We need a CNC machining centre for furniture panels and doors, aimed at joinery and kitchen shops with one man on the machine. It should rout outlines, drill 32 mm system rows and all four edges, saw grooves and cut lock cases, all in one clamping. He has to be able to load one end while it works at the other. Reckon on 120 a year.

Work is up to 2800 x 1100 mm, 18 to 50 mm thick and up to 200 kg, and depths should hold to 0.2 mm anywhere on it. Rapid travel should be at least 60 m/min along the panel and 50 across. Customers own HSK-F63 tooling up to 6 kg, including angle heads that must point in any direction. Give them at least 9 kW at the cutter and eight tools the machine can fetch by itself.

It goes against a back wall on 8 x 6 m of floor, guards and operator's place included. Most customers won't let us bolt the machine down, and it has to stay under 3.5 t with its guards. On site there's 400 V three-phase, 50 Hz, with 20 kW to spare, air at 6.5 bar, and overhead extraction with a 250 mm hose drawing 5000 m³/h. Safety goes by ISO 19085. We have the usual machine builder's shop: turning, welding, milling, sheet work, sawing, painting, grinding and a router. Suppliers nearby do castings, forgings, gears, extrusions, mouldings and heat treatment.

# The design

**What the work asks of the layout**

Drilling all four edges in one clamping settles the table first. A horizontal drill in the middle of an 18 mm panel runs 9 mm above the underside. A bevel head 44 mm high then reaches 13 mm below the panel, so a flat vacuum table would foul it. I put the panel on suction pods instead, their tops 50 mm above six movable bars. Through cuts then end in air, provided the pods are set clear of the path.

Next is what carries the head. A portal sags less, but needs a leg and a rail along the front, where the operator loads. I choose a cantilever: both X rails lie behind the table and the beam reaches forward. The price is sag and a heavy moment on the rails.

**Carrying an overhanging gantry**

I estimate the moving gantry at 850 kg, with its centre of gravity near y = 950 mm when the head is well forward. The rails are at y = 1690 and 2180. The front one takes 8.3 kN x 1230/490 = 21 kN down, and the rear one is pulled up with 12.6 kN. Three size 35 carriages in front and two behind average 7.0 and 6.3 kN, against a rating of 60 kN.

The beam is a 300 x 400 x 8 hollow section in S355. With 340 kg of head 1530 mm out from the column it bends F L³/3EI = 0.07 mm. Most of the sag therefore comes from column, carriages and bed tilting. I estimate 1.7 mm in all at the front of the field and 0.3 mm at the rear. That has to be measured at commissioning and taken out of Z by a table over Y.

The bed has two spine tubes, 150 x 250 x 8, and two table tubes, joined by laser-cut ribs. A cast bed would need a pattern and a casting over 4.7 m long; at 120 a year I prefer sawn tube and plate. Flat-bar pads are welded on and their seats ground after stress relief, since welded tubes are never straight enough for rails. Dowels give the front X rail and the Y rails their line. The bed stands unanchored on eight feet, so the left end plate reaches forward to a foot at y = 950, under the overhang.

**Moving it**

For X I compare a ball screw with a rack. A 40 mm screw 4 m long whips at about 330 rpm, while 60 m/min on a 40 mm lead needs 1500 rpm. So X and Y get a rack with a 30-tooth pinion, 200 mm a turn, a 10:1 planetary gearbox and a 6 N m servo. That gives 6 x 10 x 0.95 / 0.0318 = 1.8 kN continuous. The drive limits the peak to 4.5 kN, which is 143 N m at a gearbox good for 150, and accelerates the gantry at 5.3 m/s². At 3500 rpm X runs 70 m/min; Y runs 60.

Three 200 J buffers at each end of X face 0.5 x 850 x 1.167² = 580 J. One buffer at each end of Y faces about 175 J when the spindle holds a 6 kg tool.

Z travels 300 mm, short enough for a 25 x 10 screw. Slide and tool weigh about 1430 N. A 50 mm air cylinder lifts 1060 N of that, and the 2.7 N m servo gives 1.5 kN through the screw. If the air fails, the 4.5 N m brake holds 2.8 kN at the screw.

**Two units on one slide**

The main spindle is bought: 11 kW, 24,000 rpm, HSK-F63. Around its nose a geared ring turns angle heads. A 25 N m gearmotor and a 2:1 spur stage give 48 N m after losses.

Boring rows of shelf holes one by one with the main spindle would be slow, so a drill block stands beside it with twelve vertical spindles, three double-ended cross heads and a 120 mm saw. Gears of module 2 with 16 teeth have a pitch diameter of 32 mm, so neighbours mesh at exactly the system pitch. Adjacent spindles turn opposite ways and need left and right-hand bits. The 2850 rpm motor drives them at 2850 x 22/16 = 3900 rpm. The gears are hobbed in 16MnCr5, case hardened and ground in the bore. The housing is milled from a block, with all cartridge seats reamed in one set-up to hold the centres.

A tool rack at the end of the bed could cost a 3.7 m run, over 3 s each way. I hang eight forks under the beam, where they travel with the gantry, and a 200 mm cylinder pushes them under the spindle. A ninth, fixed place holds the angle head.

**Table**

Each bar is a 130 x 60 three-chamber extrusion; the middle chamber carries vacuum. With 720 bars a year, a die of our own makes sense. A third of 200 kg in the middle of the 1170 mm span bends a bar 0.2 mm. Vacuum in the 110 x 110 mm window of a pod's sole holds it to the bar with 850 N, so it can sit over any valve without screws. Air frees the bars' clamps, and springs close them. Each half of the table has its own vacuum valve and pedal. Laminate lifters rise 20 mm above the pods, so a panel can be slid into place.

**Guards, dust and lines**

The hood has 2 mm steel walls, a 6 mm polycarbonate pane and strip curtains. Fences close the sides and the hall's wall the rear. Three pressure mats lie in front; an outer one is muted while the head works in the far field. Covers and cabinet are laser-cut, folded sheet. At 5000 m³/h the 247 mm bore of the duct carries 29 m/s, enough for chips, and a flap shuts off the idle unit's suction. The rest of the air enters the plenum through a 280 x 90 mm inlet, which also clears the hood.

The control cabinet stands at the left end, low enough for the beam to pass over it, which saves its length on the floor. Cables, air and grease run through an X chain, up the column, and through Y and Z chains to the head.

**Building and servicing it**

The bed is welded, ground and levelled, then gets rails, rack and table. The gantry comes down onto its carriages, followed by carriage plate, Z slide, spindle, drill block, hood and covers. Mats and fences are laid on site. The X motor lifts out beside the column, a hatch in the hood's rear opens to spindle and Z screw, and one hand pump greases the main axes.

**Check against the brief**

- Field 2800 x 1100: met. The side stops are 3110 mm apart, and the cross heads' bits still clear the panel's edge by 20 mm at the left stops and 18 mm at the rear ones.
- Thickness 50 mm: met for routing, with a cutter reaching 120 mm from the spindle's face. The standard 100 mm ones leave 40 mm below the collet nut. Missed for edge holes in the middle of a 50 mm panel: they must lie less than 25 mm below its face, or the raised saw touches it. A 110 mm blade would leave 28 mm, for 5 mm less groove depth.
- 200 kg: met on the bars. To be lifted it must lie across both fields, where eight lift cylinders give 3.9 kN against its 2.0; the four of one field fall just short with 1.93.
- Depth within 0.2 mm: missed for the heaviest pieces, else to be tested. It depends on the sag table, and under the heaviest pieces a bar's own bend of up to 0.2 mm comes on top. They must lie on all six bars, which halves that bend.
- Speed: met, 70 and 60 m/min, while no mat is muted. During loading the bumpers set X's speed, as below.
- Cutter power and tools: met, 11 kW and nine places. Tools of 6 kg are within the Z drive's force; whether the plastic fork clips hold them at full acceleration is to be tested.
- Angle heads: met for direction, as the ring turns 180° either way. Whether the torque pins of customers' own heads fit its 8 mm holes, 65 mm from the axis, we must ask.
- Lock cases: not shown. The angle head's cutter as drawn reaches 70 mm past its nose; we need the depth of the locks to choose its length.
- Grooves: met along the panel, where the saw cuts up to 60 - 22 = 38 mm deep; across it they must be routed.
- Loading during work: met by the table, with separate vacuum fields. The muted mats still lack their safe distance, as below.
- Floor: met as drawn, about 6.6 x 5.4 m with console and conduit. With the longer mats still to be checked: it is 5.9 m deep at 0.1 s of response, and above 0.15 s it would pass 6 m.
- Mass: estimated at 3.15 t as drawn. About 110 kg more mat and 45 kg more fence make it 3.3 t before the bumpers, to be weighed.
- Supply: not met yet. Spindle, pump and four axes add up to 18.7 kW at their shafts while the drill motor is idle; with losses, all of them at full load together would pass 20 kW. The controller must slow the feed before their sum gets there. The air's 6.5 bar is enough, since the cylinder forces here need 6.
- Standing unbolted: to be tested at full acceleration, with all eight feet carrying.
- Safety: not met yet. X needs 0.22 s to brake, so even before the response times of mats and relay the usual walking-speed rule asks for 1600 x 0.22 + 1200 = 1550 mm. The hood at its foremost is only about 1200 mm from the mats' edge, and in the job as drawn its side box comes within about 350 mm of the muted mat. The mats must reach 350 mm further forward, plus 160 mm for each 0.1 s of response, and both fences as far as the mats: round the right one a man now comes within 900 mm of the side box's path. For the second the rule asks for 1200 mm at any speed, so the hood needs safety bumpers on both sides, the left one under 85 mm deep to pass the beam, and the beam one on its left. X needs a speed during loading at which it stops within their give; both have to be worked out. The carriage leaves no room for a bumper on the beam's right, so X must keep that face at the rule's distance from a muted right mat, which shortens the left field. The guards also leave a strip of 195 mm between each outer mat and its fence and one of 230 mm between the mats and the bed, and at the rear the left fence ends 140 mm short of the right one; all these gaps must be closed.

The end buffers fall short too. A drive still pushing with 4.5 kN over 35 mm of squeeze adds 160 J, which makes 740 J in X against 600, and 330 J in Y against 200: X needs a fourth buffer at each end and Y a second, which at the rear must sit above the beam, since the drive passes close beside the first. Above 940 kg the gantry exceeds even four, so it must be weighed, bumpers included, before the first crash test.

You won't find these changes in the model below yet. We can't release the machine before the longer mats and fences, the bumpers with X's speed and reach during loading, the closed gaps and the extra buffers are in. The saw blade, the power limit and the six-bar rule can follow during trials.

design.py (build123d, millimetres) builds the pieces and their assembly, and ends with product, the parts list, where each made piece names the folder of its shop programs. Its other words: bodies: what moves as one, the first standing still; joins: how the copies of a body hold; joints: a tree, each at 0 in the pose drawn; stops: copies that meet at the end of a range; couples: gears, screws, belts and cables; cables: drawn only; order: each copy with the way it comes from, and how far; show: about six seconds of the product at work; stands: false if it is held, hung or bolted down; mounted: what a wall, door or bench holds; carries: the load of its use; yearly: how many are made in a year; spec: the ratings, loads, sizes and flows of such a product; drives: what moves each axis; tools: tool points with their payload; tolerances: datums, sizes and fits that matter, by piece. Part 1 of 7:

FILE: design.py
import math
from contextlib import contextmanager
from dataclasses import dataclass, replace
from functools import cache

from build123d import *


UP, DOWN, RIGHT, LEFT, REAR, FRONT = (0, 0, 1), (0, 0, -1), (1, 0, 0), (-1, 0, 0), (0, 1, 0), (0, -1, 0)
STAND, HANG = (Align.CENTER, Align.CENTER, Align.MIN), (Align.CENTER, Align.CENTER, Align.MAX)
CUT = Mode.SUBTRACT

# Threads: pitch, clearance hole, counterbore (ISO 261, ISO 273); tapping screws take a pilot hole
PITCH = {4: 0.7, 5: 0.8, 6: 1, 8: 1.25, 10: 1.5, 20: 2.5, 2.9: 1.1, 4.8: 1.6}
CLEARANCE = {4: 4.5, 5: 5.5, 6: 6.6, 8: 9, 10: 11, 2.9: 3.2, 4.8: 5.5}
COUNTERBORE = {5: 10, 6: 11, 8: 15, 10: 18}
PILOT = {2.9: 2.2, 4.8: 3.7}
CAP_HEADS, BUTTON_HEADS, PAN_HEADS = {5: (8.5, 5, 4), 6: (10, 6, 5), 8: (13, 8, 6), 10: (16, 10, 8)}, {4: (7.6, 2.2, 2.5), 5: (9.5, 2.75, 3), 6: (10.5, 3.3, 4)}, {2.9: (5.5, 2.4, 1.5), 4.8: (9.1, 4, 2.5)}  # diameter, height, key
WASHER, M5_NUT, M6_NUT, M10_NUT = (8.4, 16, 1.6), (8, 4.7), (10, 5.2), (16, 8.4)  # ISO 7089, ISO 4032
LARGE_WASHER, M6_LOCK_NUT, ROD_NUT, DOWEL = (6.4, 18, 1.6), (10, 7), (16, 5), (4, 16)  # ISO 7093, ISO 7040, ISO 4035, ISO 2338
THROUGH = 12  # how far a tapped hole runs on past the screw's tip, to break through
KEYS, KEYWAY_RADIUS = {10: (3, 1.2), 14: (5, 2)}, 0.5  # DIN 6885, by shaft: width, height above it; the keyway is deeper by its corners' radius
CIRCLIPS, CIRCLIP_T, CIRCLIP_SLOT = {10: (9.6, 1.8, 3.3, 3, 2.4, 1.5), 14: (13.4, 2.1, 3.5, 3.4, 3.3, 1.7)}, 1, 1.1  # DIN 471, by shaft: groove, back, lug's height and width, gap, holes
SEAT_SHOULDER, SEAT_END = (4, 0.9), 2.5  # of a gear's seat: the shoulder's step and thickness, and the shaft beyond the gear
PRESS, SLIP, PLAY, LEAD_IN = 0.03, 0.04, 0.2, 0.5  # on a shaft, off a pilot, inside bought units, at the mouth of a seat


def about(middle, size):
    return middle - size / 2, middle + size / 2


def onward(start, size):
    return tuple(sorted((start, start + size)))


def spaced(middle, pitch, count):
    return [middle + (k - (count - 1) / 2) * pitch for k in range(count)]


def corners(a, b):
    return [(i * a / 2, j * b / 2) for i in (-1, 1) for j in (-1, 1)]


def polar(radius, degrees):
    return radius * math.cos(math.radians(degrees)), radius * math.sin(math.radians(degrees))


def frame(origin, along=RIGHT, up=UP):
    return Location(Plane(origin, x_dir=along, z_dir=up))


def facing(out, points):
    return [Location(Plane(point, z_dir=out)) for point in points]


def spot(place, point):
    return (place * Pos(*point)).position


class Span:
    """The room that a piece takes in the machine; the piece's origin is its middle."""

    def __init__(self, x, y, z):
        self.x, self.y, self.z = x, y, z
        self.size = tuple(b - a for a, b in (x, y, z))
        self.mid = Vector(*((a + b) / 2 for a, b in (x, y, z)))
        self.place = Pos(self.mid)

    def side(self, axis, offset=0):
        """The piece's first face across that axis, but its rear one across y, as a sketch plane that counts like the machine."""
        plane = {"x": Plane.YZ.offset(self.x[0]), "y": Plane.XZ.offset(-self.y[1]), "z": Plane.XY.offset(self.z[0])}[axis].offset(offset)
        return Plane(plane.origin - self.mid, plane.x_dir, plane.z_dir)

    def moved(self, **middle):
        return Pos(*(middle.get(axis, value) for axis, value in zip("xyz", self.mid)))


@dataclass
class Screws:
    """Like screws, each seat under its head with z outward; sunk is the room that the head needs above its seat."""
    kind: str
    d: float
    length: float
    seats: list
    sunk: float = 0
    nutted: bool = False

    def on(self, *places):
        return replace(self, seats=[place * seat for place in places for seat in self.seats])


CAP, BUTTON, TAPPING = "ISO4762", "ISO7380", "TAPPING"


@dataclass
class Rail:
    """A size of profile rail and its carriage, to ISO 12090."""
    size: int
    width: float
    height: float
    screw: int
    seat: float
    top: float
    block: tuple
    holes: tuple
    kilograms: tuple  # a metre of rail, a carriage

    def screws(self, length, pitch, screw_length):
        return Screws(CAP, self.screw, screw_length, [Pos(x, 0, self.seat) for x in spaced(0, pitch, int((length - 30) // pitch) + 1)], self.height)

    def block_screws(self, grip, length, sunk=0):
        return Screws(CAP, self.screw, length, [Pos(x, y, self.top + grip) for x, y in corners(*self.holes)], sunk)


RAIL_20 = Rail(20, 20, 17.5, 5, 9, 30, (77, 44), (36, 32), (2.2, 0.3))
RAIL_25 = Rail(25, 23, 22, 6, 13, 40, (84, 48), (35, 35), (3.2, 0.5))
RAIL_35 = Rail(35, 34, 29, 8, 17, 48, (138, 70), (72, 50), (6.3, 1.5))
BLOCK_THREAD = 1.5  # depth of a carriage's tapped holes, in diameters


@dataclass
class AirCylinder:
    """A profile air cylinder: it stands on z = 0 with its rod up and drawn in, but for its reserve."""
    bore: int
    stroke: int
    side: int
    dead: int
    holes: float
    screw: int
    out: int
    rod: int
    thread: int
    rod_end: int
    collar: int = 0
    lock: int = 0  # length of the rod lock on its front cap
    reserve: int = 0  # stroke that is kept at each end, beyond the travel of what it carries

    @property
    def length(self):
        return self.stroke + self.dead + self.lock

    @property
    def shoulder(self):
        return self.length + self.out + self.reserve

    def screws(self, grip, length, front=False):
        points = corners(self.holes, self.holes)
        return Screws(CAP, self.screw, length, [Pos(x, y, self.length + grip) for x, y in points] if front else facing(DOWN, [(x, y, -grip) for x, y in points]))


ROD_PITCH, PISTON, CYLINDER_THREAD, COLLAR_ENDS = 1.25, 20, 16, (4, 18)  # but for the tool rack's, the rods are screwed home to their shoulders with thread lock
Z_SQUEEZE = 10  # of the Z buffers; balance cylinder, ball nut, rails and guards leave that much room beyond each end
BALANCE_CYLINDER = AirCylinder(50, 320, 65.5, 45, 46.5, 8, 8, 16, 12, 22, reserve=Z_SQUEEZE)  # ISO 21287
DRILL_CYLINDER = replace(BALANCE_CYLINDER, stroke=100, lock=50, reserve=0)
RACK_CYLINDER = AirCylinder(32, 200, 47, 94, 32.5, 6, 26, 12, 10, 22, 30)  # ISO 15552
LIFT_CYLINDER = AirCylinder(32, 60, 47, 44, 32.5, 6, 20, 12, 10, 19)  # ISO 21287, ordered with its rod 13 longer

X_STROKE, Y_STROKE, Z_RANGE = (-420, 3270), (-400, 1330), (-300, 0)
X_OVERRUN, Y_OVERRUN, LIMIT_TRIP = 20, 15, 5
X_RANGE, Y_RANGE = ((low - overrun, high + overrun) for (low, high), overrun in ((X_STROKE, X_OVERRUN), (Y_STROKE, Y_OVERRUN)))

# ---- Bed: two spine tubes and two table tubes on ribs
RIB_T, RIB_PITCH, RIB_COUNT = 10, 960, 4
RIB = Span(about(-1700, RIB_T), (50, 2230), (110, 560))
RIB_XS = [RIB.mid.X + k * RIB_PITCH for k in range(RIB_COUNT)]
END_PLATE = Span(about(RIB_XS[-1] + RIB_PITCH, RIB_T), (0, RIB.y[1]), (RIB.z[0], 680))
SPINE_WALL, TUBE_WALL, NOTCH_PLAY = 8, 6, 0.5
FRONT_SPINE = Span((-2610, END_PLATE.x[0]), about(1715, 150), (330, 580))
REAR_SPINE = Span(FRONT_SPINE.x, about(2155, 150), FRONT_SPINE.z)
# The spines' end plate reaches forward as an outrigger, to a foot under the overhanging beam
SPINE_END = Span(onward(FRONT_SPINE.x[0], -RIB_T), (880, REAR_SPINE.y[1]), (RIB.z[0], 590))
OUTRIGGER_LINE = [(FRONT_SPINE.y[0] - 10, SPINE_END.z[1]), (FRONT_SPINE.y[0] - 10, 440), (1100, 440), (SPINE_END.y[0], 240)]
OUTRIGGER_FOOT, STUD_ARCH, PUMP_WINDOW = (SPINE_END.mid.X, SPINE_END.y[0] + 70), (80, 90), ((1200, 215), (220, 110))  # the pump's motor draws its air through the window
FRONT_TUBE = Span((RIB.x[0], END_PLATE.x[0]), about(160, 120), (470, 670))
REAR_TUBE = Span(FRONT_TUBE.x, about(1330, 120), FRONT_TUBE.z)
TUBE_CAP = Span(onward(REAR_TUBE.x[0], -5), about(REAR_TUBE.mid.Y, 114), about(REAR_TUBE.mid.Z, 194))
DECK = Span(onward(FRONT_SPINE.x[0], FRONT_SPINE.size[0] / 2), (FRONT_SPINE.y[1], REAR_SPINE.y[0]), onward(RIB.z[1], 4))
TROUGH_T, TROUGH_FLOOR, RIB_SHOULDER, RIB_STANDS = 3, (600, 890), 540, 35  # the ribs stand that far above the troughs
TROUGH = Span((RIB.x[1], RIB.x[0] + RIB_PITCH), (FRONT_TUBE.y[1] + 4, REAR_TUBE.y[0] - 4), (230, 505))
RIB_WINDOWS = [((1330, 280), (420, 200)), ((1935, 330), (180, 300))]
FOOT_PLATE, FOOT_OFFSET = (140, 160, 20), 45
FOOT_SPOTS = [(x, y) for x in (RIB_XS[0] + FOOT_OFFSET, RIB_XS[2] + FOOT_OFFSET, END_PLATE.mid.X - FOOT_OFFSET) for y in (170, 2120)] + [(SPINE_END.mid.X + FOOT_OFFSET, 2120), OUTRIGGER_FOOT]
FOOT_THREAD, FOOT_BASE, FOOT_HEIGHT, LOCK_NUT = 20, (120, 25), 176, (30, 18)
FOOT_GUSSET, FOOT_GUSSET_SIDE = (8, 105, 300), 50  # thickness, length on the foot plate and under the tube; its distance from the foot's stud

# The welded frames are stress relieved and straightened, and all seats of rails, racks and carriages are then ground on them in one setting
GROUND, RAIL_DOWEL, DOWEL_PROUD = 0.5, (5, 16), 4  # what the wheel takes off; ISO 2338
FRONT_PAD = Span((-2605, 2045), onward(FRONT_SPINE.y[0] + 20, 100), onward(FRONT_SPINE.z[1], 20 - GROUND))
REAR_PAD = Span(FRONT_PAD.x, onward(REAR_SPINE.mid.Y, 50), FRONT_PAD.z)
GUIDE_PAD = Span((-1700, 2120), about(FRONT_TUBE.mid.Y, 40), onward(FRONT_TUBE.z[1], 15 - GROUND))
GUIDE_YS = (FRONT_TUBE.mid.Y, REAR_TUBE.mid.Y)

# Fascia and dark guide cover
SKIN_T, LONG_BEND = 2, 8
FASCIA_LINE = [(FRONT_TUBE.y[0] - SKIN_T, 595), (FRONT_TUBE.y[0] - SKIN_T, 545), (0, 545), (0, 200), (45, 95)]
LONG_FASCIA = Span((RIB.x[0] + 2, RIB_XS[3] - 1), (0, FRONT_TUBE.y[0]), (95, 595))
SHORT_FASCIA = Span((RIB_XS[3] + 1, END_PLATE.x[0] - 1), LONG_FASCIA.y, LONG_FASCIA.z)
LONG_FASCIA_SCREWS, SHORT_FASCIA_SCREWS = (Screws(BUTTON, 6, 12, facing(FRONT, [(x, FASCIA_LINE[0][0], 578) for x in spaced(panel.mid.X, pitch, count)])) for panel, pitch, count in ((LONG_FASCIA, 680, 5), (SHORT_FASCIA, 800, 2)))
GUIDE_COVER_LINE = [(135, FRONT_TUBE.z[1] + SKIN_T), (92, FRONT_TUBE.z[1] + SKIN_T), (8, 612), (8, 548)]
GUIDE_COVER = Span(onward(LONG_FASCIA.x[0], 1917), (8, 135), (548, FRONT_TUBE.z[1] + SKIN_T))
GUIDE_COVERS = [GUIDE_COVER.moved(x=GUIDE_COVER.mid.X + k * (GUIDE_COVER.size[0] + 2)) for k in range(2)]
GUIDE_COVER_SCREWS = Screws(BUTTON, 6, 12, [Pos(x, 123 - GUIDE_COVER.mid.Y, GUIDE_COVER.size[2] / 2) for x in spaced(0, 850, 3)])
FASCIA_SLOT = 11
RATING_PLATE, RATING_PLATES = (100, 50, 0.8), [frame((x, 0, 470), RIGHT, FRONT) for x in (-1585, -1430)]
BUTTON_THREAD, BUTTON_NECK, BUTTON_HOLE, BUTTON_NUT = 22, 16, 22.5, (27, 6)  # 22 mm panel devices, IEC 60947-5-1
BED_LAMP, BED_STOP = facing(FRONT, [(2050, 0, 460), (1790, 0, 470)])

# ---- Rack drives of X and Y: the frame lies on the drive plate, z toward the motor, y toward the rack
PINION_TEETH, PINION_TURN, RACK_SIDE, RACK_SEAT, BACKLASH = 30, 200, 24, -45, 0.12
PINION_MODULE = PINION_TURN / PINION_TEETH / math.pi
PINION_RADIUS = PINION_TURN / 2 / math.pi
PINION_Z = (RACK_SEAT + 2, RACK_SEAT + RACK_SIDE)
RACK_BACK = PINION_RADIUS - PINION_MODULE + RACK_SIDE
DRIVE_PLATE, DRIVE_WINDOW = (200, 144, 15), 130
GEARBOX_D, GEARBOX_BODY, GEARBOX_LENGTH, GEARBOX_PILOT, GEARBOX_SHAFT, GEARBOX_RATIO = 115, 95, 130, 80, 25, 10
CARRIER, SUN, INPUT_HUB, SHAFT_KEY, MOTOR_KEY = (70, 10, 60), (12, 36, 61), (35, 61, 122), (8, 3), (6, 2.5)  # diameter, from, to; key width and height
ON_HUB = frame((0, -INPUT_HUB[0] / 2, 102), RIGHT, FRONT)
GEARBOX_SCREWS = Screws(CAP, 8, 20, facing(DOWN, [(*polar(50, 45 + 90 * k), -6.5) for k in range(4)]), 9)
MESH_HOLE = 11  # in the link, under washers: the mesh is set by 1.5 either way, from the motor's side


def drive_screws(wall):
    return Screws(CAP, 8, math.ceil(wall) + DRIVE_PLATE[2], [Pos(x, y, wall + WASHER[2]) for x, y in corners(170, 110)])


@dataclass
class Motor:
    """A flange motor: it stands on z = 0 with its shaft down."""
    side: int
    length: int
    circle: int
    screw: int
    screw_length: int
    pilot: int
    shaft: int
    shaft_length: int
    flange = 12

    @property
    def screws(self):
        return Screws(CAP, self.screw, self.screw_length, [Pos(*polar(self.circle / 2, 45 + 90 * k), self.flange) for k in range(4)])


AXIS_MOTOR, Z_MOTOR, DRILL_MOTOR = Motor(115, 200, 130, 8, 25, 95, 19, 40), Motor(96, 200, 100, 6, 20, 80, 19, 40), Motor(120, 230, 140, 6, 20, 60, 14, 24)
ON_GEARBOX = Pos(0, 0, GEARBOX_LENGTH)

# End stops: the buffer's face of a block lies at x = 0, and the block stands on z = 0
# Three buffers take the gantry's 580 J at full speed, and one the head's 175 J; rails, racks and chains allow for their 35 of squeeze
STOP_BLOCK, X_STRIKER, BUFFER_HEIGHT = (90, 46, 48), (60, 190, 60), 27
BUFFER, BUFFER_STUD, CRASH_BUFFER, CRASH_STUD = (30, 30), (8, 12), (50, 50), (10, 20)
STOP_SCREWS = Screws(CAP, 10, 35, [Pos(x, 0, 23) for x in (-72, -44)], 25)
X_STRIKER_SCREWS = Screws(CAP, 10, 50, [Pos(-X_STRIKER[0] / 2, y, 34) for y in spaced(0, 48, 4)], 26)
LIMIT_CAM = (60, 20, 36)
LIMIT_CAM_SCREWS = Screws(CAP, 6, 40, [Pos(x, 0, LIMIT_CAM[2] - 7) for x in about(-LIMIT_CAM[0] / 2, 36)], 7)
ON_STOP = frame((0, 0, BUFFER_HEIGHT), UP, RIGHT)
SENSOR_THREAD, SENSOR_LENGTH, SENSOR_NUT, SENSOR_GAP = 12, 50, (18, 6), 1  # inductive switches, M12 x 1; they see steel at 4 and aluminium at 1.6, and their nuts set the gap


def rail_dowels(rail, place, pitch, count):
    """Along the rail's side, each with its frame on its top."""
    return [place * Pos(x, -(rail.width + RAIL_DOWEL[0]) / 2, DOWEL_PROUD) for x in spaced(0, pitch, count)]


# ---- X axis: saddle, column and beam
X_RAIL_YS, X_RAIL_LENGTH, X_RAIL_MIDDLE, X_RAIL_Z = (1690, 2180), 4610, -290, FRONT_PAD.z[1]
X_BLOCK_XS, X_CAM_Y = ((-2040, -1610, -1460), (-2040, -1390)), 1745  # the front rail bears the overhanging beam on three carriages
X_RAILS = [frame((X_RAIL_MIDDLE, y, X_RAIL_Z)) for y in X_RAIL_YS]
X_BLOCKS = [frame((x, y, X_RAIL_Z)) for y, xs in zip(X_RAIL_YS, X_BLOCK_XS) for x in xs]
X_RAIL_SCREWS = RAIL_35.screws(X_RAIL_LENGTH, 160, 30)  # of the X, Y and Z rails' holes every second is drawn, of the bar rails' every fourth
X_DOWELS = rail_dowels(RAIL_35, X_RAILS[0] * Rot(0, 0, 180), 640, 8)
SADDLE = Span((-2130, -1330), (1640, REAR_SPINE.y[1]), onward(X_RAIL_Z + RAIL_35.top, 20 - GROUND))
X_BLOCK_SCREWS = RAIL_35.block_screws(SADDLE.size[2], 30).on(*X_BLOCKS)
BEAM, BEAM_WALL = Span((-1990, -1690), (-20, 2270), (1290, 1690)), 8
COLUMN, COLUMN_WALL = Span(BEAM.x, (1690, 2190), (SADDLE.z[1], BEAM.z[0])), 10
CABLE_HOLE, GROMMET, PLUG = 24, (4, 2, 0.6), (3, 15)  # lip, wall, barb; head, depth
GLAND_THREAD, GLAND_PITCH, GLAND_NECK, GLAND, GLAND_BORE = 25, 1.5, 9, (32, 26), 12.4
BEAM_CAP = Span(about(BEAM.mid.X, 292), onward(BEAM.y[0], -8), about(BEAM.mid.Z, 392))
GUSSET_YS = (1740, 2160)  # near the column's corners, they take its load out to the right-hand carriages
GUSSET = Span(onward(COLUMN.x[1], 250), about(GUSSET_YS[0], 10), onward(SADDLE.z[1], 330))
X_DRIVE = frame((COLUMN.x[1] + 105, 2082, SADDLE.z[0]))  # beside the column, where its motor lifts out
X_RACK, Y_RACK = (-520, 3380), (-480, 1400)  # their ends, from the pinion
X_RACK_PAD = Span([X_DRIVE.position.X + end for end in X_RACK], onward(REAR_SPINE.y[0] + 20, 40), (REAR_SPINE.z[1], SADDLE.z[0] + RACK_SEAT))
X_RACK_SCREWS, Y_RACK_SCREWS = (Screws(CAP, 6, 25, [Pos(x, RACK_BACK - 9, RACK_SEAT + 16) for x in spaced(sum(ends) / 2, 250, count)], 9) for ends, count in ((X_RACK, 16), (Y_RACK, 8)))
X_BUFFER_YS, X_BUFFER_Z = spaced(1900, 65, 3), 610
X_STRIKERS = [frame((x, X_BUFFER_YS[1], SADDLE.z[0]), way, DOWN) for x, way in ((-2060, LEFT), (-1340, RIGHT))]
X_STOPS = [Span(onward(striker.position.X + end + way * CRASH_BUFFER[1], way * 40), (FRONT_PAD.y[1], X_RACK_PAD.mid.Y), onward(FRONT_SPINE.z[1], 60)) for striker, end, way in zip(X_STRIKERS, X_RANGE, (-1, 1))]
X_BUFFERS = [facing(out, [(x, y, X_BUFFER_Z) for y in X_BUFFER_YS]) for out, x in ((RIGHT, X_STOPS[0].x[1]), (LEFT, X_STOPS[1].x[0]))]
X_SENSOR = Pos(-2040, X_CAM_Y, FRONT_PAD.z[1] + LIMIT_CAM[2] + SENSOR_GAP)
X_CAMS = [frame((X_SENSOR.position.X + end - way[0] * LIMIT_TRIP, X_CAM_Y, FRONT_PAD.z[1]), way) for end, way in zip(X_STROKE, (RIGHT, LEFT))]

# ---- Y axis
Y_RAIL_ZS, Y_BLOCK_YS, Y_STOP_Z = (1340, 1640), (445, 765), 1391
Y_PAD = Span(onward(BEAM.x[1], 15 - GROUND), (-50, 2190), about(Y_RAIL_ZS[0], 50))
Y_RAILS = [frame((Y_PAD.x[1], Y_PAD.mid.Y, z), REAR, RIGHT) for z in Y_RAIL_ZS]
Y_BLOCKS = [frame((Y_PAD.x[1], y, z), REAR, RIGHT) for z in Y_RAIL_ZS for y in Y_BLOCK_YS]
Y_RAIL_SCREWS = RAIL_25.screws(Y_PAD.size[1], 120, 25)
Y_DOWELS = [rail_dowels(RAIL_25, rail, 480, 5) for rail in Y_RAILS]
CARRIAGE = Span(onward(Y_PAD.x[1] + RAIL_25.top, 25), (290, 1040), (1292, 2025))
CARRIAGE_STEP = (790, 1720)  # corner of the window that lightens the plate
Y_BLOCK_SCREWS = RAIL_25.block_screws(18, 25, 8).on(*Y_BLOCKS)
Y_DRIVE = frame((CARRIAGE.x[0], 905, BEAM.mid.Z), REAR, RIGHT)
RACK_PAD = Span((BEAM.x[1], CARRIAGE.x[0] + RACK_SEAT), (Y_DRIVE.position.Y + Y_RACK[0], Y_DRIVE.position.Y + Y_RACK[1]), about(1535, 40))
Y_STRIKER_Y = sum(Y_BLOCK_YS) / 2
Y_STRIKER = frame((CARRIAGE.x[0], Y_STRIKER_Y + STOP_BLOCK[0] / 2, Y_STOP_Z), REAR, LEFT)
Y_STOPS = [frame((BEAM.x[1], Y_STRIKER_Y + end + way[1] * -(STOP_BLOCK[0] / 2 + CRASH_BUFFER[1]), Y_STOP_Z), way, RIGHT) for end, way in zip(Y_RANGE, (REAR, FRONT))]
Y_SENSOR = frame((BEAM.x[1] + LIMIT_CAM[2] + SENSOR_GAP, 620, 1585), REAR, RIGHT)
Y_CAMS = [frame((BEAM.x[1], Y_SENSOR.position.Y + end - way[1] * LIMIT_TRIP, Y_SENSOR.position.Z), way, RIGHT) for end, way in zip(Y_STROKE, (REAR, FRONT))]

# ---- Z axis
Z_RAIL_YS, Z_BLOCK_ZS, STANDOFF = (330, 680), (1650, 1900), 40  # screw and cylinders stand that far off their plates
RISER = Span(onward(CARRIAGE.x[1], 35), about(Z_RAIL_YS[0], 40), (1295, 1955))
Z_RAILS = [frame((RISER.x[1], y, RISER.mid.Z), UP, RIGHT) for y in Z_RAIL_YS]
Z_BLOCKS = [frame((RISER.x[1], y, z), UP, RIGHT) for y in Z_RAIL_YS for z in Z_BLOCK_ZS]
Z_RAIL_SCREWS = RAIL_25.screws(RISER.size[2], 120, 60)
SLIDE = Span(onward(RISER.x[1] + RAIL_25.top, 25), (50, 730), (1360, 1960))
SLIDE_NOTCH = (400, 1442)  # the spindle's skirt rises into it
Z_BLOCK_SCREWS = RAIL_25.block_screws(18, 25, 8).on(*Z_BLOCKS)
SCREW_X, SCREW_Y, SCREW_D, SCREW_LEAD = CARRIAGE.x[1] + STANDOFF, 520, 25, 10
BEARING, BEARING_RACE, BEARING_BLOCK, BLOCK_BORE = (20, 42, 12), 27, (72, 120, 50), 36  # 7004 and 6004
NUT_HOUSING = Span((CARRIAGE.x[1] + 8, SLIDE.x[0]), about(SCREW_Y, BEARING_BLOCK[1]), (1835, 1895))
# A bearing block's frame lies on the screw's axis, on the face that looks at the nut
TOP_BLOCK = frame((SCREW_X, SCREW_Y, NUT_HOUSING.z[1] + BUFFER[1]))
LOW_BLOCK = frame((SCREW_X, SCREW_Y, NUT_HOUSING.z[0] + Z_RANGE[0] - BUFFER[1]), RIGHT, DOWN)
BEARING_NIP, BEARING_FLOAT = 0.3, 1  # the upper pair stands proud of its block, so that the cap clamps it; the lower bearing slides in its H7 seat, so far either way
BEARING_SEAT, FLOATING_SEAT, BLOCK_EARS = BEARING_BLOCK[2] - 2 * BEARING[2] + BEARING_NIP, BEARING_BLOCK[2] - BEARING[2] - 2 * BEARING_FLOAT, 46
BLOCK_BUFFERS = facing(DOWN, [(0, y, 0) for y in about(0, BEARING_BLOCK[1] - BUFFER[0])])
BLOCK_SCREWS = Screws(CAP, 8, 30, facing(LEFT, [(-STANDOFF - 16, y, z) for y in (-BLOCK_EARS, BLOCK_EARS) for z in (12, 38)]), 10)
BEARING_CAP = (60, 96, 6)
BEARING_CAP_SCREWS = Screws(CAP, 6, 16, [Pos(0, y, BEARING_BLOCK[2] + BEARING_CAP[2]) for y in (-36, 36)])
THREAD_LENGTH = TOP_BLOCK.position.Z - LOW_BLOCK.position.Z + BEARING_SEAT + FLOATING_SEAT + BEARING_FLOAT
ON_SCREW = TOP_BLOCK * Pos(0, 0, BEARING_SEAT)  # the screw's upper shoulder
JOURNAL, JOURNAL_FIT, SHAFT_NUT = 44, 0.01, (32, 18)  # k5
DRIVE_END, SCREW_END, SCREW_KEY = 28, 14, (5, 2)
BALL_NUT, NUT_FLANGE = (40, 85), (62, 48, 12)  # DIN 69051; the flange's flats look at the buffers
ON_NUT = Pos(SCREW_X, SCREW_Y, NUT_HOUSING.z[0])
NUT_SCREWS = Screws(CAP, 6, 25, facing(DOWN, [(*polar(25.5, 45 + 90 * k), -NUT_FLANGE[2]) for k in range(4)]))
NUT_HOUSING_SCREWS = Screws(CAP, 8, 30, facing(RIGHT, [(SLIDE.x[0] + 16, SCREW_Y + y, NUT_HOUSING.mid.Z + z) for y, z in corners(2 * BLOCK_EARS, 30)]), 10)
Z_SENSOR = frame((NUT_HOUSING.x[0] - SENSOR_GAP, SCREW_Y + 40, NUT_HOUSING.mid.Z), REAR, LEFT)
BELT_CENTRES, PULLEY_TEETH, PULLEY_D, PULLEY_FLANGE, PULLEY_HUB, PULLEY_LENGTH, BELT = 125, 30, 46.6, 51, (35, 8), 28, (15, 1.8)  # HTD 5M
PULLEYS = [ON_SCREW * Pos(x, 0, JOURNAL + DRIVE_END - PULLEY_LENGTH) for x in (0, BELT_CENTRES)]
ON_PULLEY = {d: frame((0, d / 2 + 8, PULLEY_HUB[1] / 2), RIGHT, REAR) for d in (SCREW_END, Z_MOTOR.shaft)}  # the set screw, by bore
MOTOR_PLATE, BELT_SLOT = Span((CARRIAGE.x[0] - 5, SCREW_X + BELT_CENTRES + 55), about(SCREW_Y, 120), onward(CARRIAGE.z[1], 10)), 15  # the plate's slots set the belt
ON_MOTOR_PLATE = Pos(SCREW_X + BELT_CENTRES, SCREW_Y, MOTOR_PLATE.z[1])
MOTOR_PLATE_SCREWS = Screws(CAP, 8, 30, [Pos(CARRIAGE.mid.X, y, MOTOR_PLATE.z[1] + WASHER[2]) for y in spaced(SCREW_Y, 45, 3)])
GUARD_T, GUARD_BEND, GUARD_NOTCH = 1.5, 2, 72
BELT_GUARD = Span((CARRIAGE.x[1] + 2, MOTOR_PLATE.x[1] + 4), about(SCREW_Y, MOTOR_PLATE.size[1] + 2 * GUARD_T), (TOP_BLOCK.position.Z + BEARING_BLOCK[2] + BEARING_CAP[2] + 2, MOTOR_PLATE.z[1]))
GUARD_SCREWS = Screws(BUTTON, 5, 12, [seat for out, y in zip((FRONT, REAR), BELT_GUARD.y) for seat in facing(out, [(SCREW_X + x, y, MOTOR_PLATE.mid.Z) for x in (0, BELT_CENTRES)])])
# A cylinder bracket or rod lug has its frame on the cylinder's axis, with its plate toward -x
BRACKET, ROD_LUG, LUG_STANDOFF = (73, 90, 25), (55, 60, 25), 35
BRACKET_SCREWS = Screws(CAP, 8, 30, facing(LEFT, [(-STANDOFF - 16, y, -BRACKET[2] / 2) for y in (-35, 35)]), 10)
HANGING_SCREWS = BALANCE_CYLINDER.screws(BRACKET[2], 40)
BALANCE = frame((SCREW_X, 410, 1966), RIGHT, DOWN)
BALANCE_LUG = BALANCE * Pos(0, 0, BALANCE_CYLINDER.shoulder) * Rot(0, 0, 180)
LUG_SCREWS = Screws(CAP, 8, 25, facing(LEFT, [(-LUG_STANDOFF - 12, y, ROD_LUG[2] / 2) for y in (-20, 20)]), 14)

# ---- Spindle and positioner: the frame lies on the axis, on the underside of the spindle's body
SPINDLE_SIDE, SPINDLE_LENGTH, SPINDLE_FOOT, SPINDLE_FAN = 150, 430, (15, 210, 330), (140, 60)
SPINDLE = Pos(SLIDE.x[1] + SPINDLE_FOOT[0] + SPINDLE_SIDE / 2, 560, 1350)
SPINDLE_SCREWS = Screws(CAP, 8, 30, facing(RIGHT, [(-SPINDLE_SIDE / 2, y, z) for y in (-92, 92) for z in (120, 250, 400)]))
NOSE_COLLAR, NOSE, TOOL_FACE, SPINDLE_SHAFT, SPINDLE_ROTOR = (106, 26), (100, 75), -80, 63, (84, 80, 300)
HSK_FLANGE, HSK_TAPER, HSK_GROOVE, HSK_BORE = (63, 26), (38, 35.5, 25), (55, 14, 22), 26  # HSK-F63, DIN 69893-6
HSK_OVERSIZE, HSK_FLOOR, HSK_UNDERCUT, HSK_SHOULDER = 0.01, -10, (32, 2), (29, 14.13, 30)  # of its hollow taper; undercut: diameter, start; clamping shoulder: diameter, height, angle
# The spindle's clamping set, in the holder's frame: the drawbar's cone spreads the segments, whose claws draw the holder in and whose heels bear in the shaft
SEGMENTS, SEGMENT_WIDTH, SEGMENT_STEM, SEGMENT_CLAW, SEGMENT_HEEL = 6, 6, (19, 25), (31.4, 5), (33, 42, 48)  # stem: inside, outside; claw: diameter, tip; heel: diameter, from, to
DRAWBAR, DRAW_HEAD, DRAW_CONE, SOCKET_RELIEF = (12, 100), (20, -1, 13), 11, 1  # diameter, top; head: diameter, from, to; where its cone ends; room over the taper's end
DRAW_STROKE, SEGMENT_STROKE = 9, 3  # air releases the tool: the drawbar goes down and the segments close
ON_TOOL = SPINDLE * Pos(0, 0, TOOL_FACE)
SEGMENT_PLACES = [ON_TOOL * Rot(0, 0, k * 360 / SEGMENTS) for k in range(SEGMENTS)]
COLLET_NUT, TOOL_SHANK, TOOL_LENGTH, PROFILE_CUTTER = (50, 36, 60), 16, 100, (80, 30)  # ER32
TOOL_TIP = spot(SPINDLE, (0, 0, TOOL_FACE - TOOL_LENGTH))
C_MODULE, C_RING_TEETH, C_PINION_TEETH, C_TEETH_Z = 2, 80, 40, (-34, -18)
C_CENTRES = C_MODULE * (C_RING_TEETH + C_PINION_TEETH) / 2
C_HOUSING, C_WALL, C_DEPTH, C_ROOF, C_COVER_T = (98, 56), 12, 40, 14, 4
C_BEARING, C_HUB, C_RING_BORE, C_RING_FACE, C_PIN_HOLES = (100, 125, 13), 144, 116, -68, (8, 10, 65, 6)  # 61820; holes: d, depth, radius, count
C_BEARING_Z, C_RACE, C_HUB_FILLET, C_BEARING_EDGE = -NOSE_COLLAR[1] - C_BEARING[2], 110, 0.8, 1
NOSE_RING, BORE_RING, SNAP_RING_T, SNAP_RING_SLOT, SNAP_RING_GAP = (98, 105), (120, 127), 2, 2.2, 12  # snap rings under the inner and over the outer race: inside and outside diameter
C_MOTOR, C_PILOT, C_SHAFT = (64, 170), 40, 14
ON_C_MOTOR = Pos(C_CENTRES, 0, 0)
C_HOUSING_SCREWS = Screws(CAP, 6, 20, facing(DOWN, [(*polar(68, 45 + 90 * k), -7) for k in range(4)]), 8)
C_MOTOR_SCREWS = Screws(CAP, 5, 16, facing(DOWN, [(*polar(27, 45 + 90 * k), -8) for k in range(4)]), 7)
C_COVER_SCREWS = Screws(BUTTON, 5, 12, facing(DOWN, [(*point, -C_DEPTH - C_COVER_T) for point in (*(polar(C_HOUSING[0] - C_WALL / 2, a) for a in (75, 140, -140, -75)), (C_CENTRES + C_HOUSING[1] - C_WALL / 2, 0))]))
SKIRT_T, BRUSH_WIDTH = 4, 12
SPINDLE_SKIRT, SPINDLE_BRUSH, SPINDLE_SUCTION = ((-120, 360), 280, (30, 110)), 128, (275, 0)  # ends, width, corner radii
# Raised, the skirt clears the tool rack; lowered, its brush ends 7 above the tool's tip. The frame lies under its plate
ON_SKIRT, SKIRT_STROKE, SKIRT_GAP = SPINDLE * Pos(0, 0, 80), 125, 5
SKIRT_BRACKET = Span((-55, 205), onward(SPINDLE_SIDE / 2, 15), (130, 250))
SKIRT_CYLINDER, SKIRT_YOKE, SKIRT_BORE, SKIRT_RODS = (110, 49, 185), (108, 43, 12), (32, 16, 30), (20, 78, 242)  # bore, rod and its lowest point; guide rods: diameter, spacing, top
YOKE_SPOT, YOKE_GAP = (SKIRT_BRACKET.x[1] - SKIRT_CYLINDER[0] / 2, SKIRT_BRACKET.y[1] + SKIRT_CYLINDER[1] / 2), 2
ON_YOKE = ON_SKIRT * Pos(*YOKE_SPOT, SKIRT_T)
SKIRT_BRACKET_SCREWS = Screws(CAP, 6, 25, facing(REAR, [(x, SKIRT_BRACKET.y[1], SKIRT_BRACKET.mid.Z + z) for x, z in corners(70, 80)]))
SKIRT_CYLINDER_SCREWS = Screws(CAP, 6, 60, facing(REAR, [(x, SKIRT_CYLINDER[1] / 2, 106 + z) for x, z in corners(45, 80)]))
YOKE_SCREWS = Screws(BUTTON, 6, 12, facing(DOWN, [(x, 0, -SKIRT_T) for x in about(0, 40)]))
SPINDLE_BRUSH_SCREWS = Screws(BUTTON, 5, 16, [Pos(x, side * (SPINDLE_SKIRT[1] - BRUSH_WIDTH) / 2, SKIRT_T) for x in (-50, 220) for side in (-1, 1)])
SUCTION_TUBE, SHORT_SUCTION_TUBE, SUCTION_SLEEVE, DUCT_WALL = (120, 590), (120, 520), (133, 340), 1.5
FLAP, FLAP_SEAT, FLAP_DRIVE, FLAP_AXIS = (132, 60), 40, (40, 50, 45), 25  # a flap shuts the suction of the unit that is idle
FLAP_SCREWS = Screws(BUTTON, 5, 12, facing(DOWN, [(x, y, -SKIRT_T) for x, y in corners(104, 104)]))

# ---- Drill block: the frame lies under the corner spindle, on the housing's underside
DRILL_RAIL_YS, DRILL_BLOCK_ZS, DRILL_RAIL_LENGTH = (100, 270), (1500, 1660), 345
DRILL_RAILS = [frame((SLIDE.x[1], y, SLIDE.z[0] + DRILL_RAIL_LENGTH / 2), UP, RIGHT) for y in DRILL_RAIL_YS]
DRILL_BLOCKS = [frame((SLIDE.x[1], y, z), UP, RIGHT) for y in DRILL_RAIL_YS for z in DRILL_BLOCK_ZS]
DRILL_RAIL_SCREWS = RAIL_20.screws(DRILL_RAIL_LENGTH, 60, 20)
BACK_PLATE = Span(onward(SLIDE.x[1] + RAIL_20.top, 20), (60, 370), (SLIDE.z[0], 1700))
DRILL_BLOCK_SCREWS = RAIL_20.block_screws(14, 20, 7).on(*DRILL_BLOCKS)
DRILL_LIFT = frame((BACK_PLATE.mid.X, sum(DRILL_RAIL_YS) / 2, BACK_PLATE.z[1] + DRILL_CYLINDER.shoulder), RIGHT, DOWN)
DRILL_OUTLINE, DRILL_HEIGHT, DRILL_FLOOR, DRILL_WALL, DRILL_COVER_T = [(-90, -50), (292, -50), (292, 175), (70, 215), (-90, 215)], 100, 72, 14, 8
DRILL = Pos(BACK_PLATE.x[1] - DRILL_OUTLINE[0][0], 110, BACK_PLATE.z[0])
DRILL_PITCH, DRILL_MODULE, DRILL_TEETH, HEAD_TEETH, MOTOR_TEETH, DRILL_GEAR_Z = 32, 2, 16, 32, 22, (84, 96)  # System 32
HEAD_STEP, MOTOR_STEP = DRILL_MODULE * (DRILL_TEETH + HEAD_TEETH) / 2, DRILL_MODULE * (HEAD_TEETH + MOTOR_TEETH) / 2
BIT_SPOTS = [(k * DRILL_PITCH, 0) for k in range(6, -1, -1)] + [(0, k * DRILL_PITCH) for k in range(1, 6)]
# Cross heads: place, direction of the outlets, and the wheel that drives it; the last one is the saw. The third stands far enough back to get behind the rear stops
MOTOR_SPOT = (4 * DRILL_PITCH + MOTOR_STEP, HEAD_STEP + DRILL_MODULE * HEAD_TEETH)
HEADS = [((4 * DRILL_PITCH, HEAD_STEP), 0, 14), ((4 * DRILL_PITCH, MOTOR_SPOT[1]), 0, 0), ((MOTOR_SPOT[0] + MOTOR_STEP, MOTOR_SPOT[1]), 90, 0), ((HEAD_STEP, 5 * DRILL_PITCH), 90, 12)]
BIT_DRIVERS = (2, 3, 13, *range(3, len(BIT_SPOTS)))
TRAIN = [(MOTOR_SPOT, MOTOR_TEETH, None), *((at, DRILL_TEETH, driver) for at, driver in zip(BIT_SPOTS, BIT_DRIVERS)), *((at, HEAD_TEETH, driver) for at, _, driver in HEADS)]
SLEEVE, SLEEVE_FLANGE, QUILL_D, QUILL_PISTON, BIT_DROP, DRILL_SHAFT, DRILL_HEXAGON = (25, -25, 83), (30, 3), 18, (21, 35, 55), 50, 10, 8
SLEEVE_NUT, SLEEVE_GAP = (24, 30, 8), 34  # a cartridge slides in from below, and its ring nut draws the flange against the housing
HEAD_PIN, HEAD_PIN_ARM = (4, 8), (24, 10)  # a pin on the flange of each cross head sets its direction: diameter, length; radius, width
HEAD_PIN_SPOTS = [tuple(Vector(at) + Vector(polar(HEAD_PIN_ARM[0], angle)))[:2] for at, angle, _ in HEADS]
COVER_DOWELS = [Pos(x, y, DRILL_HEIGHT + DRILL_COVER_T) for x, y in ((-83, 110), (285, 60))]
NIPPLE, ON_NIPPLE = (6, 5.5, 7, 10.5), Pos(64, 64, DRILL_HEIGHT + DRILL_COVER_T)  # DIN 71412 A M6: thread, its length, hexagon, height. The gears run in 300 g of semi-fluid grease, NLGI 00
QUILL_END, BIT, BIT_SOCKET, CROSS_SHAFT, HEAD_BOX = -83, (8, 55), 18, (16, 90), (64, 40, 44)
CROSS_Z, SAW_Z = -105, -70  # a cross head that is down works 25 under all that is up
SHAFT_COLLAR, QUILL_KEY, BEVEL = (18, 62, 74), (4, 1.2), (22, 14)
SAW_D, SAW_T, SAW_BORE, SAW_TEETH, SAW_FLANGE = 120, 4, 20, 24, (30, 3)
*OUTLETS, SAW_SEAT = (Location(Plane((out[0] * CROSS_SHAFT[1] / 2, 0, z), z_dir=out)) for out, z in ((RIGHT, CROSS_Z), (LEFT, CROSS_Z), (RIGHT, SAW_Z)))
ON_DRILL_MOTOR = Pos(*MOTOR_SPOT, DRILL_HEIGHT + DRILL_COVER_T)
DRILL_SCREWS = Screws(CAP, 8, 25, facing(LEFT, [(DRILL_OUTLINE[0][0] - 11, y, z) for y in (25, 190) for z in (20, 62)]), 10)
DRILL_COVER_SCREWS = Screws(CAP, 5, 16, [Pos(x, y, DRILL_HEIGHT + DRILL_COVER_T) for x, y in ((-83, -30), (90, -43), (285, -30), (285, 160), (55, 208), (-83, 195))])
DRILL_SKIRT, DRILL_BRUSH, DRILL_SUCTION, LOOM_SPOT = ((-110, 440), (-105, 295), 30), 150, (360, 120), (190, 222)
RACK_GATE = (-8, 52)  # to the left of this x the bristles are trimmed to that length, and the tool rack passes under them
DRILL_SKIRT_SCREWS = Screws(BUTTON, 6, 16, facing(DOWN, [(x, y, -SKIRT_T) for x, y in ((-45, -30), (200, -32), (270, 40), (-45, 160))]))
FLAPS = [ON_SKIRT * Pos(*SPINDLE_SUCTION, SKIRT_T), DRILL * Pos(*DRILL_SUCTION, 0)]
DRILL_BRUSH_SCREWS = Screws(BUTTON, 5, 16, [Pos(x, y, 0) for x in (-20, 360) for y in (DRILL_SKIRT[1][0] + BRUSH_WIDTH / 2, DRILL_SKIRT[1][1] - BRUSH_WIDTH / 2)])

# ---- Tool rack under the beam
TOOL_YS, HANGER_YS, TOOL_X, HANGER_WALL = spaced(900, 120, 4) + spaced(1400, 120, 4), (900, 1400), SPINDLE.position.X - RACK_CYLINDER.stroke, 5
HANGER = Span((-1984, -1637), about(HANGER_YS[0], 60), onward(BEAM.z[0], -140))
RACK_RAILS = [frame((HANGER.mid.X, y, HANGER.z[0]), RIGHT, DOWN) for y in HANGER_YS]
RACK_BLOCKS = [frame((HANGER.x[0] + 95, y, HANGER.z[0]), RIGHT, DOWN) for y in HANGER_YS]
RACK_RAIL_SCREWS = RAIL_20.screws(DRILL_RAIL_LENGTH, 60, 16)
CYLINDER_POST = Span(onward(-1973, 10), about(sum(HANGER_YS) / 2, 70), (1040, BEAM.z[0]))
RACK_SET = 8  # turning the rod in its lug sets the forks under the spindle, by 3 either way, and a nut locks it
RACK_PLATE = Span((HANGER.x[0] + 65, CYLINDER_POST.x[1] + RACK_CYLINDER.shoulder + RACK_SET + ROD_LUG[2]), (TOOL_YS[0] - 40, TOOL_YS[-1] + 40), onward(HANGER.z[0] - RAIL_20.top, -10))
RACK_BAR, RACK_ARM = (TOOL_X - 105, TOOL_X - 45), 100
RACK_BLOCK_SCREWS = RAIL_20.block_screws(RACK_PLATE.size[2], 16).on(*RACK_BLOCKS)
RACK_PUSH = frame((CYLINDER_POST.x[1], CYLINDER_POST.mid.Y, RACK_PLATE.z[0] - LUG_STANDOFF), DOWN, RIGHT)
RACK_LUG = RACK_PUSH * Pos(0, 0, RACK_CYLINDER.shoulder + RACK_SET)
RACK_LUG_SCREWS = Screws(BUTTON, 6, 20, facing(LEFT, [(-LUG_STANDOFF - RACK_PLATE.size[2], y, ROD_LUG[2] / 2) for y in (-20, 20)]))  # low heads: the spindle's nose comes over them
RACK_CYLINDER_SCREWS = RACK_CYLINDER.screws(CYLINDER_POST.size[0], 20).on(RACK_PUSH)
FORK, FORK_MOUTH = (-90, 22, 76), 54  # back, tips, width; its frame is the tool holder's, on the taper's face
TOOL_PLACES = [Pos(TOOL_X, y, RACK_PLATE.z[0] + HSK_GROOVE[1]) for y in TOOL_YS]
RACK_FORK_SCREWS = Screws(BUTTON, 6, 16, facing(DOWN, [(-72, y, -HSK_GROOVE[2]) for y in (-20, 20)]))
FIXED_PLACE = frame((SPINDLE.position.X + X_STROKE[1], 1430, 980), LEFT)  # 300 beyond the right-hand stops, and lower than the positioner comes in a cut
PARKED_HEAD = FIXED_PLACE * Rot(0, 0, -90)  # its torque pin looks to the rear, out of the drill block's way
STAND_T, STAND_BEND = 8, 12
TOOL_STAND = Span((FIXED_PLACE.position.X + 55, 2125), (GUIDE_YS[1] - 30, FIXED_PLACE.position.Y + 35), (GUIDE_PAD.z[1], FIXED_PLACE.position.Z - HSK_GROOVE[2]))
STAND_UPRIGHT = 2055
STAND_FORK_SCREWS = Screws(BUTTON, 6, 16, [Pos(-72, y, -HSK_GROOVE[1]) for y in (-20, 20)]).on(FIXED_PLACE)
STAND_SCREWS = Screws(CAP, 8, 20, [Pos(x, GUIDE_YS[1], TOOL_STAND.z[0] + STAND_T) for x in (2088, 2108)])

# ---- Table: each bar is drawn at x = 0
BAR_XS, LIFTER_BARS = (-1460, -970, -460, 700, 1100, 1385), (0, 2, 3, 5)
GUIDE_ENDS = (-1528, 1518)  # the side stops then lie at -1560 and 1550, where spindle and cross heads get round both ends of a panel
GUIDES = [frame((sum(GUIDE_ENDS) / 2, y, GUIDE_PAD.z[1])) for y in GUIDE_YS]
GUIDE_SCREWS = RAIL_20.screws(GUIDE_ENDS[1] - GUIDE_ENDS[0], 240, 20)
GUIDE_STOPS = [frame((x - 5 * way[0], y, GUIDE_PAD.z[1]), way) for y in GUIDE_YS for x, way in zip(GUIDE_ENDS, (RIGHT, LEFT))]
BAR_FOOT = Span((-70, 130), about(GUIDE_YS[0], 70), (GUIDE_PAD.z[1] + RAIL_20.top, 780))
BAR = Span(about(0, 130), (0, 1600), onward(BAR_FOOT.z[1], 60))
BAR_FLOOR, BAR_ROOF, VACUUM_CHAMBER, SIDE_CHAMBER, SIDE_X, CLIP_GROOVE = 8, 6, 34, 31, 42.5, (3, 818, 826)
BAR_BLOCKS = [frame((0, y, GUIDE_PAD.z[1])) for y in GUIDE_YS]
BAR_BLOCK_SCREWS = RAIL_20.block_screws(10, 16, 60).on(*BAR_BLOCKS)
BAR_SCREWS = Screws(CAP, 8, 20, [Pos(x, y, BAR.z[0] + BAR_FLOOR) for y in GUIDE_YS for x in (-SIDE_X, SIDE_X)], 60)
PORT_YS, TOUCH_VALVE, TOUCH_BALL, HOSE_Y, HOSE_D = (210, *spaced(870, 125, 9)), 12, 1, 1548, 20  # no pod on a valve covers a stop
TAIL_THREAD, TAIL_HEXAGON, TAIL = (18, 12), (24, 7), (13, 10, 35)  # hose tail M18 x 1.5: barb, bore, length
# The vacuum in the window of a pod's rubber sole, 110 x 110, draws it onto the bar with 850 N; a rib there opens the valve. The clips only centre it
POD_YS, POD, POD_SOLE, POD_PAD, NARROW_PAD, POD_PORT, POD_RIB = (PORT_YS[2], PORT_YS[8]), (130, 35), (124, 110, 3), (126, 12), 50, 14, (3, 100)
POD_CLIP, CLIP_BARB = (40, 2, 1), 0.6  # width, thickness, stand-off
POD_TOP, BAR_PLUG = POD_SOLE[2] + POD[1], 1.6  # oversize of the plugs that seal the screws' access holes
STOP_YS, STOP_STROKE, STOP_BARREL, STOP_THREAD, STOP_NECK, STOP_PIN = (290, 1460), 80, (34, 125, 25), 22, 20, 16  # ISO 6432, M22 x 1.5
BAR_CAP = Span(BAR.x, onward(BAR.y[0], -6), BAR.z)
WEB_X, HANDLE = 22, (110, 70, 18)
HANDLE_SCREWS = Screws(CAP, 5, 25, facing(FRONT, [(x, BAR_CAP.y[0] - 8, BAR.mid.Z) for x in (-WEB_X, WEB_X)]))
BAR_CAP_SCREWS = Screws(CAP, 5, 16, facing(REAR, [(x, BAR.y[1] + BAR_CAP.size[1], BAR.mid.Z) for x in (-WEB_X, WEB_X)]))
SCALE, SCALE_TICKS = Span(onward(BAR.x[0], -0.8), (BAR.y[0] + 25, BAR.y[1] - 25), (790, 810)), 50
LIFTER, LIFT_YS, LIFT_X, LIFTER_NOTCH = Span((76, 88), (215, 1275), (745, 850)), (400, 1090), 100, (66, 786)
LIFT_BRACKET = Span((-55, 128), about(LIFT_YS[0], 56), onward(BAR.z[0], -8))
LIFT_CYLINDERS = [Pos(LIFT_X, y, LIFT_BRACKET.z[0] - LIFT_CYLINDER.length) for y in LIFT_YS]
LIFT_CYLINDER_SCREWS = replace(LIFT_CYLINDER.screws(LIFT_BRACKET.size[2], 20, True), kind=BUTTON)

LIFT_BRACKET_SCREWS = Screws(CAP, 6, 16, facing(DOWN, [(x, y, LIFT_BRACKET.z[0]) for y in LIFT_YS for x in (-SIDE_X, SIDE_X)]))
LIFT_DISC, DISC_FLAT = (62, 24), 26
LIFT_DISCS = [frame((LIFTER.x[1], y, LIFT_BRACKET.z[0] + LIFT_CYLINDER.out + DISC_FLAT), REAR, RIGHT) for y in LIFT_YS]
LIFT_DISC_SCREWS = Screws(BUTTON, 6, 20, facing(DOWN, [(x, 8, -LIFTER.size[0]) for x in (-17, 17)]))
BARS = [Pos(x, 0, 0) for x in BAR_XS]
# A side rail's frame lies on the pads, between the inner faces of its posts, with x toward the bars
SIDE_RAILS = [frame((post.position.X, sum(GUIDE_YS) / 2, post.position.Z), way) for post, way in zip(GUIDE_STOPS, (RIGHT, LEFT))]
SIDE_POST, POST_YS = (70, 30, BAR.z[0] - GUIDE_PAD.z[1]), about(0, GUIDE_YS[1] - GUIDE_YS[0])
SIDE_RAIL = Span((-SIDE_POST[0], 0), about(0, POST_YS[1] - POST_YS[0] + SIDE_POST[1]), onward(SIDE_POST[2], STOP_NECK))
SIDE_STOPS = [Pos(SIDE_RAIL.mid.X, y, SIDE_RAIL.z[0]) for y in about(0, 680)]
SIDE_RAIL_SCREWS = Screws(CAP, 8, 130, [Pos(x, y, SIDE_RAIL.z[1] + WASHER[2]) for x in (-56, -34) for y in POST_YS])
PANEL = Span((spot(SIDE_RAILS[0], SIDE_RAIL.mid).X + STOP_PIN / 2 + 1, -330), (130, STOP_YS[1] - STOP_PIN / 2 - 1), onward(BAR.z[1] + POD_TOP + POD_PAD[1], 18))
GROOVE_X, GROOVE_Y, GROOVE_DEPTH, DOWELS_AT, DOWEL_DEPTH = (0, 950), (-260, 740), 6, (350, 650), 12  # the job, in X and Y travel
VACUUM_Z, VALVE_PORT, PUMP_STUB, STUB_WALL, PUMP_HOSE = 577, 25, (42, 50), 2, 50

# ---- Beam covers and curtain
CURTAIN_T, CURTAIN_Z, STRIP_Z, STRIP_WIDTH = 4, (912, 1235), (1195, 1230), 50  # two layers, whose slits are staggered
FIXING_Z = sum(STRIP_Z) / 2
NOSE_COVER = Span((BEAM.x[0] - SKIN_T, -1645), (-100, 500), (1185, BEAM.z[1]))
SIDE_COVER = Span(onward(BEAM.x[0], -SKIN_T), (NOSE_COVER.y[1] + 4, COLUMN.y[0] - 10), NOSE_COVER.z)
COVER_VENT, COVER_VENT_AT = (90, 10, 24, 8), (1245, 1525)  # slots: length, width, pitch, count
NOSE_RADIUS, NOSE_NOTCH, COVER_SPACER = 68, (-1755, 1420), (14, BEAM_CAP.y[0] - NOSE_COVER.y[0] - SKIN_T)
NOSE_SCREWS, SIDE_SCREWS = (Screws(BUTTON, 6, 12, facing(LEFT, [(NOSE_COVER.x[0], y, z) for y in ys for z in (1340, 1640)])) for ys in ((60, 450), (560, 1090, 1620)))
SPACER_SCREWS = Screws(CAP, 6, 80, facing(FRONT, [(x, NOSE_COVER.y[0], 1345) for x in (-1790, -1725)]))
BEAM_CURTAIN_LINE = [(BEAM.x[0], SIDE_COVER.y[1]), (BEAM.x[0], NOSE_COVER.y[0] + SKIN_T), (NOSE_COVER.x[1] - 25, NOSE_COVER.y[0] + SKIN_T)]
BEAM_CURTAIN = Span((BEAM.x[0], BEAM_CURTAIN_LINE[2][0]), (BEAM_CURTAIN_LINE[1][1], SIDE_COVER.y[1]), CURTAIN_Z)
BEAM_CURTAIN_SCREWS = Screws(TAPPING, 4.8, 13, facing(LEFT, [(NOSE_COVER.x[0], y, FIXING_Z) for y in (60, 450, 560, 1050, 1620)]) + facing(FRONT, [(x, NOSE_COVER.y[0], FIXING_Z) for x in (-1880, -1710)]))

# ---- Hood
HOOD_T, HOOD_WALL, HOOD_PLATE, HOOD_RADII, HOOD_SEAM = 1.5, 2, 3, (100, 30), 10  # walls and pane hold back pieces of a tool, to ISO 19085
CHEEK = Span((CARRIAGE.x[0] + 2, -1560), onward(CARRIAGE.y[0], -4), (1288, 2007))
HOOD = Span((CHEEK.x[1], -720), (-100, CARRIAGE.y[1] + CHEEK.size[1]), CHEEK.z)
CHEEKS = [CHEEK.place, CHEEK.moved(y=CARRIAGE.y[1] + CHEEK.size[1] / 2)]
CHEEK_SCREWS = Screws(BUTTON, 6, 16, [seat for out, y in ((FRONT, CHEEK.y[0]), (REAR, HOOD.y[1])) for seat in facing(out, [(CARRIAGE.mid.X, y, z) for z in (1400, 1700, 1960)])])
ROOF, SILL = Span(HOOD.x, HOOD.y, onward(HOOD.z[1], HOOD_PLATE)), Span(HOOD.x, HOOD.y, onward(HOOD.z[0], -HOOD_PLATE))
WINDOW, WINDOW_LAP = Span((-1198, -755), onward(HOOD.y[0], -6), (1292, 2003)), 30


def round_the_edge(span, lap, columns, rows):
    """(x, z) of the screws round a pane or hatch."""
    xs, zs = (spaced(middle, (size - lap) / (count - 1), count) for middle, size, count in ((span.mid.X, span.size[0], columns), (span.mid.Z, span.size[2], rows)))
    return [(x, z) for x in xs for z in zs if x in (xs[0], xs[-1]) or z in (zs[0], zs[-1])]


WINDOW_SCREWS, WINDOW_HOLE = Screws(BUTTON, 6, 20, facing(FRONT, [(x, WINDOW.y[0] - LARGE_WASHER[2], z) for x, z in round_the_edge(WINDOW, WINDOW_LAP, 3, 5)]), nutted=True), 9  # room for the pane to grow
HATCH = Span(about(-1150, 660), onward(HOOD.y[1], HOOD_WALL), about(1650, 620))  # to the spindle, the Y drive and the Z screw
HATCH_SCREWS = Screws(TAPPING, 4.8, 13, facing(REAR, [(x, HATCH.y[1], z) for x, z in round_the_edge(HATCH, WINDOW_LAP, 4, 4)]))
HOOD_GRIP = frame((HOOD.x[0], 80, 1640), REAR, LEFT)
RIM, RIM_RADIUS, SILL_LAP = Span((-1555, -770), (-50, 1000), (1160, SILL.z[0])), 120, 15
RIM_LINE = [(RIM.x[0], 200), (RIM.x[0], RIM.y[0]), (RIM.x[1], RIM.y[0]), (RIM.x[1], RIM.y[1]), (RIM.x[0] + 175, RIM.y[1])]
HOOD_CURTAIN = Span(RIM.x, RIM.y, CURTAIN_Z)
RIM_SCREWS = Screws(TAPPING, 4.8, 13, [*facing(LEFT, [(RIM.x[0], 150, FIXING_Z)]), *facing(FRONT, [(x, RIM.y[0], FIXING_Z) for x in (-1380, -950)]), *facing(RIGHT, [(RIM.x[1], y, FIXING_Z) for y in (130, 480, 830)]), *facing(REAR, [(x, RIM.y[1], FIXING_Z) for x in (-1330, -950)])])
# A curtain on the carriage goes on from the hood's along the beam, and laps the beam's curtain wherever the head stands
SIDE_FLAP, SIDE_FLAP_TAB, SIDE_FLAP_STEP, SIDE_FLAP_WING = Span((CARRIAGE.x[1], RIM.x[0] - 7), (170, 480), (RIM.z[0], 1335)), 120, 1240, 1260  # the step lies under the balance rod's lug
SIDE_CURTAIN = Span(onward(SIDE_FLAP.x[1], CURTAIN_T), SIDE_FLAP.y, CURTAIN_Z)
SIDE_FLAP_SCREWS = Screws(BUTTON, 6, 16, facing(RIGHT, [(SIDE_FLAP.x[0] + HOOD_PLATE, y, 1312) for y in (375, 465)]))
SIDE_CURTAIN_SCREWS = Screws(TAPPING, 4.8, 13, facing(LEFT, [(SIDE_FLAP.x[1] - HOOD_PLATE, y, FIXING_Z) for y in (220, 340, 460)]))
LASER, LASER_THREAD, LASER_NUT, ON_RIM = (40, 55), (10, 12), (16, 5), frame((RIM.x[1], 660, 1255), REAR, RIGHT)
PLENUM = Span((-1225, -745), (120, 700), (1860, HOOD.z[1]))
PLENUM_INLET, INLET_Z = (280, 90), 1940  # in the rear wall: it clears the hood's air, and keeps the duct fast enough to carry chips
SUCTION_SPOTS = [tuple(spot(unit, (*at, 0)))[:2] for unit, at in ((SPINDLE, SPINDLE_SUCTION), (DRILL, DRILL_SUCTION))]
SPIGOT, SPIGOT_AT, DUCT_T, DUCT_LAP, DUCT_BEND, DUCT_PITCH, DUCT_CLAMP = (250, 80), (-880, 480), 4, 40, 190, 60, (12, 1)
HEAD_DUCT = [(*SPIGOT_AT, ROOF.z[1] + DUCT_LAP), (*SPIGOT_AT, 2235), (-1290, 900, 2420), (-1290, 1150, 2420)]
DUCT_JOINT = frame(HEAD_DUCT[-1], UP, REAR)
SHOP_DUCT = [HEAD_DUCT[-1], (-1290, 1420, 2420), (-1290, 1420, 2860), (-1110, 1420, 3140), (-930, 1420, 3320)]
SIDE_BOX, BOX_FLANGE = Span((HOOD.x[1], -400), (60, 560), (1290, 1885)), 40
BOX_CAP = Span(SIDE_BOX.x, SIDE_BOX.y, onward(SIDE_BOX.z[1], HOOD_T))
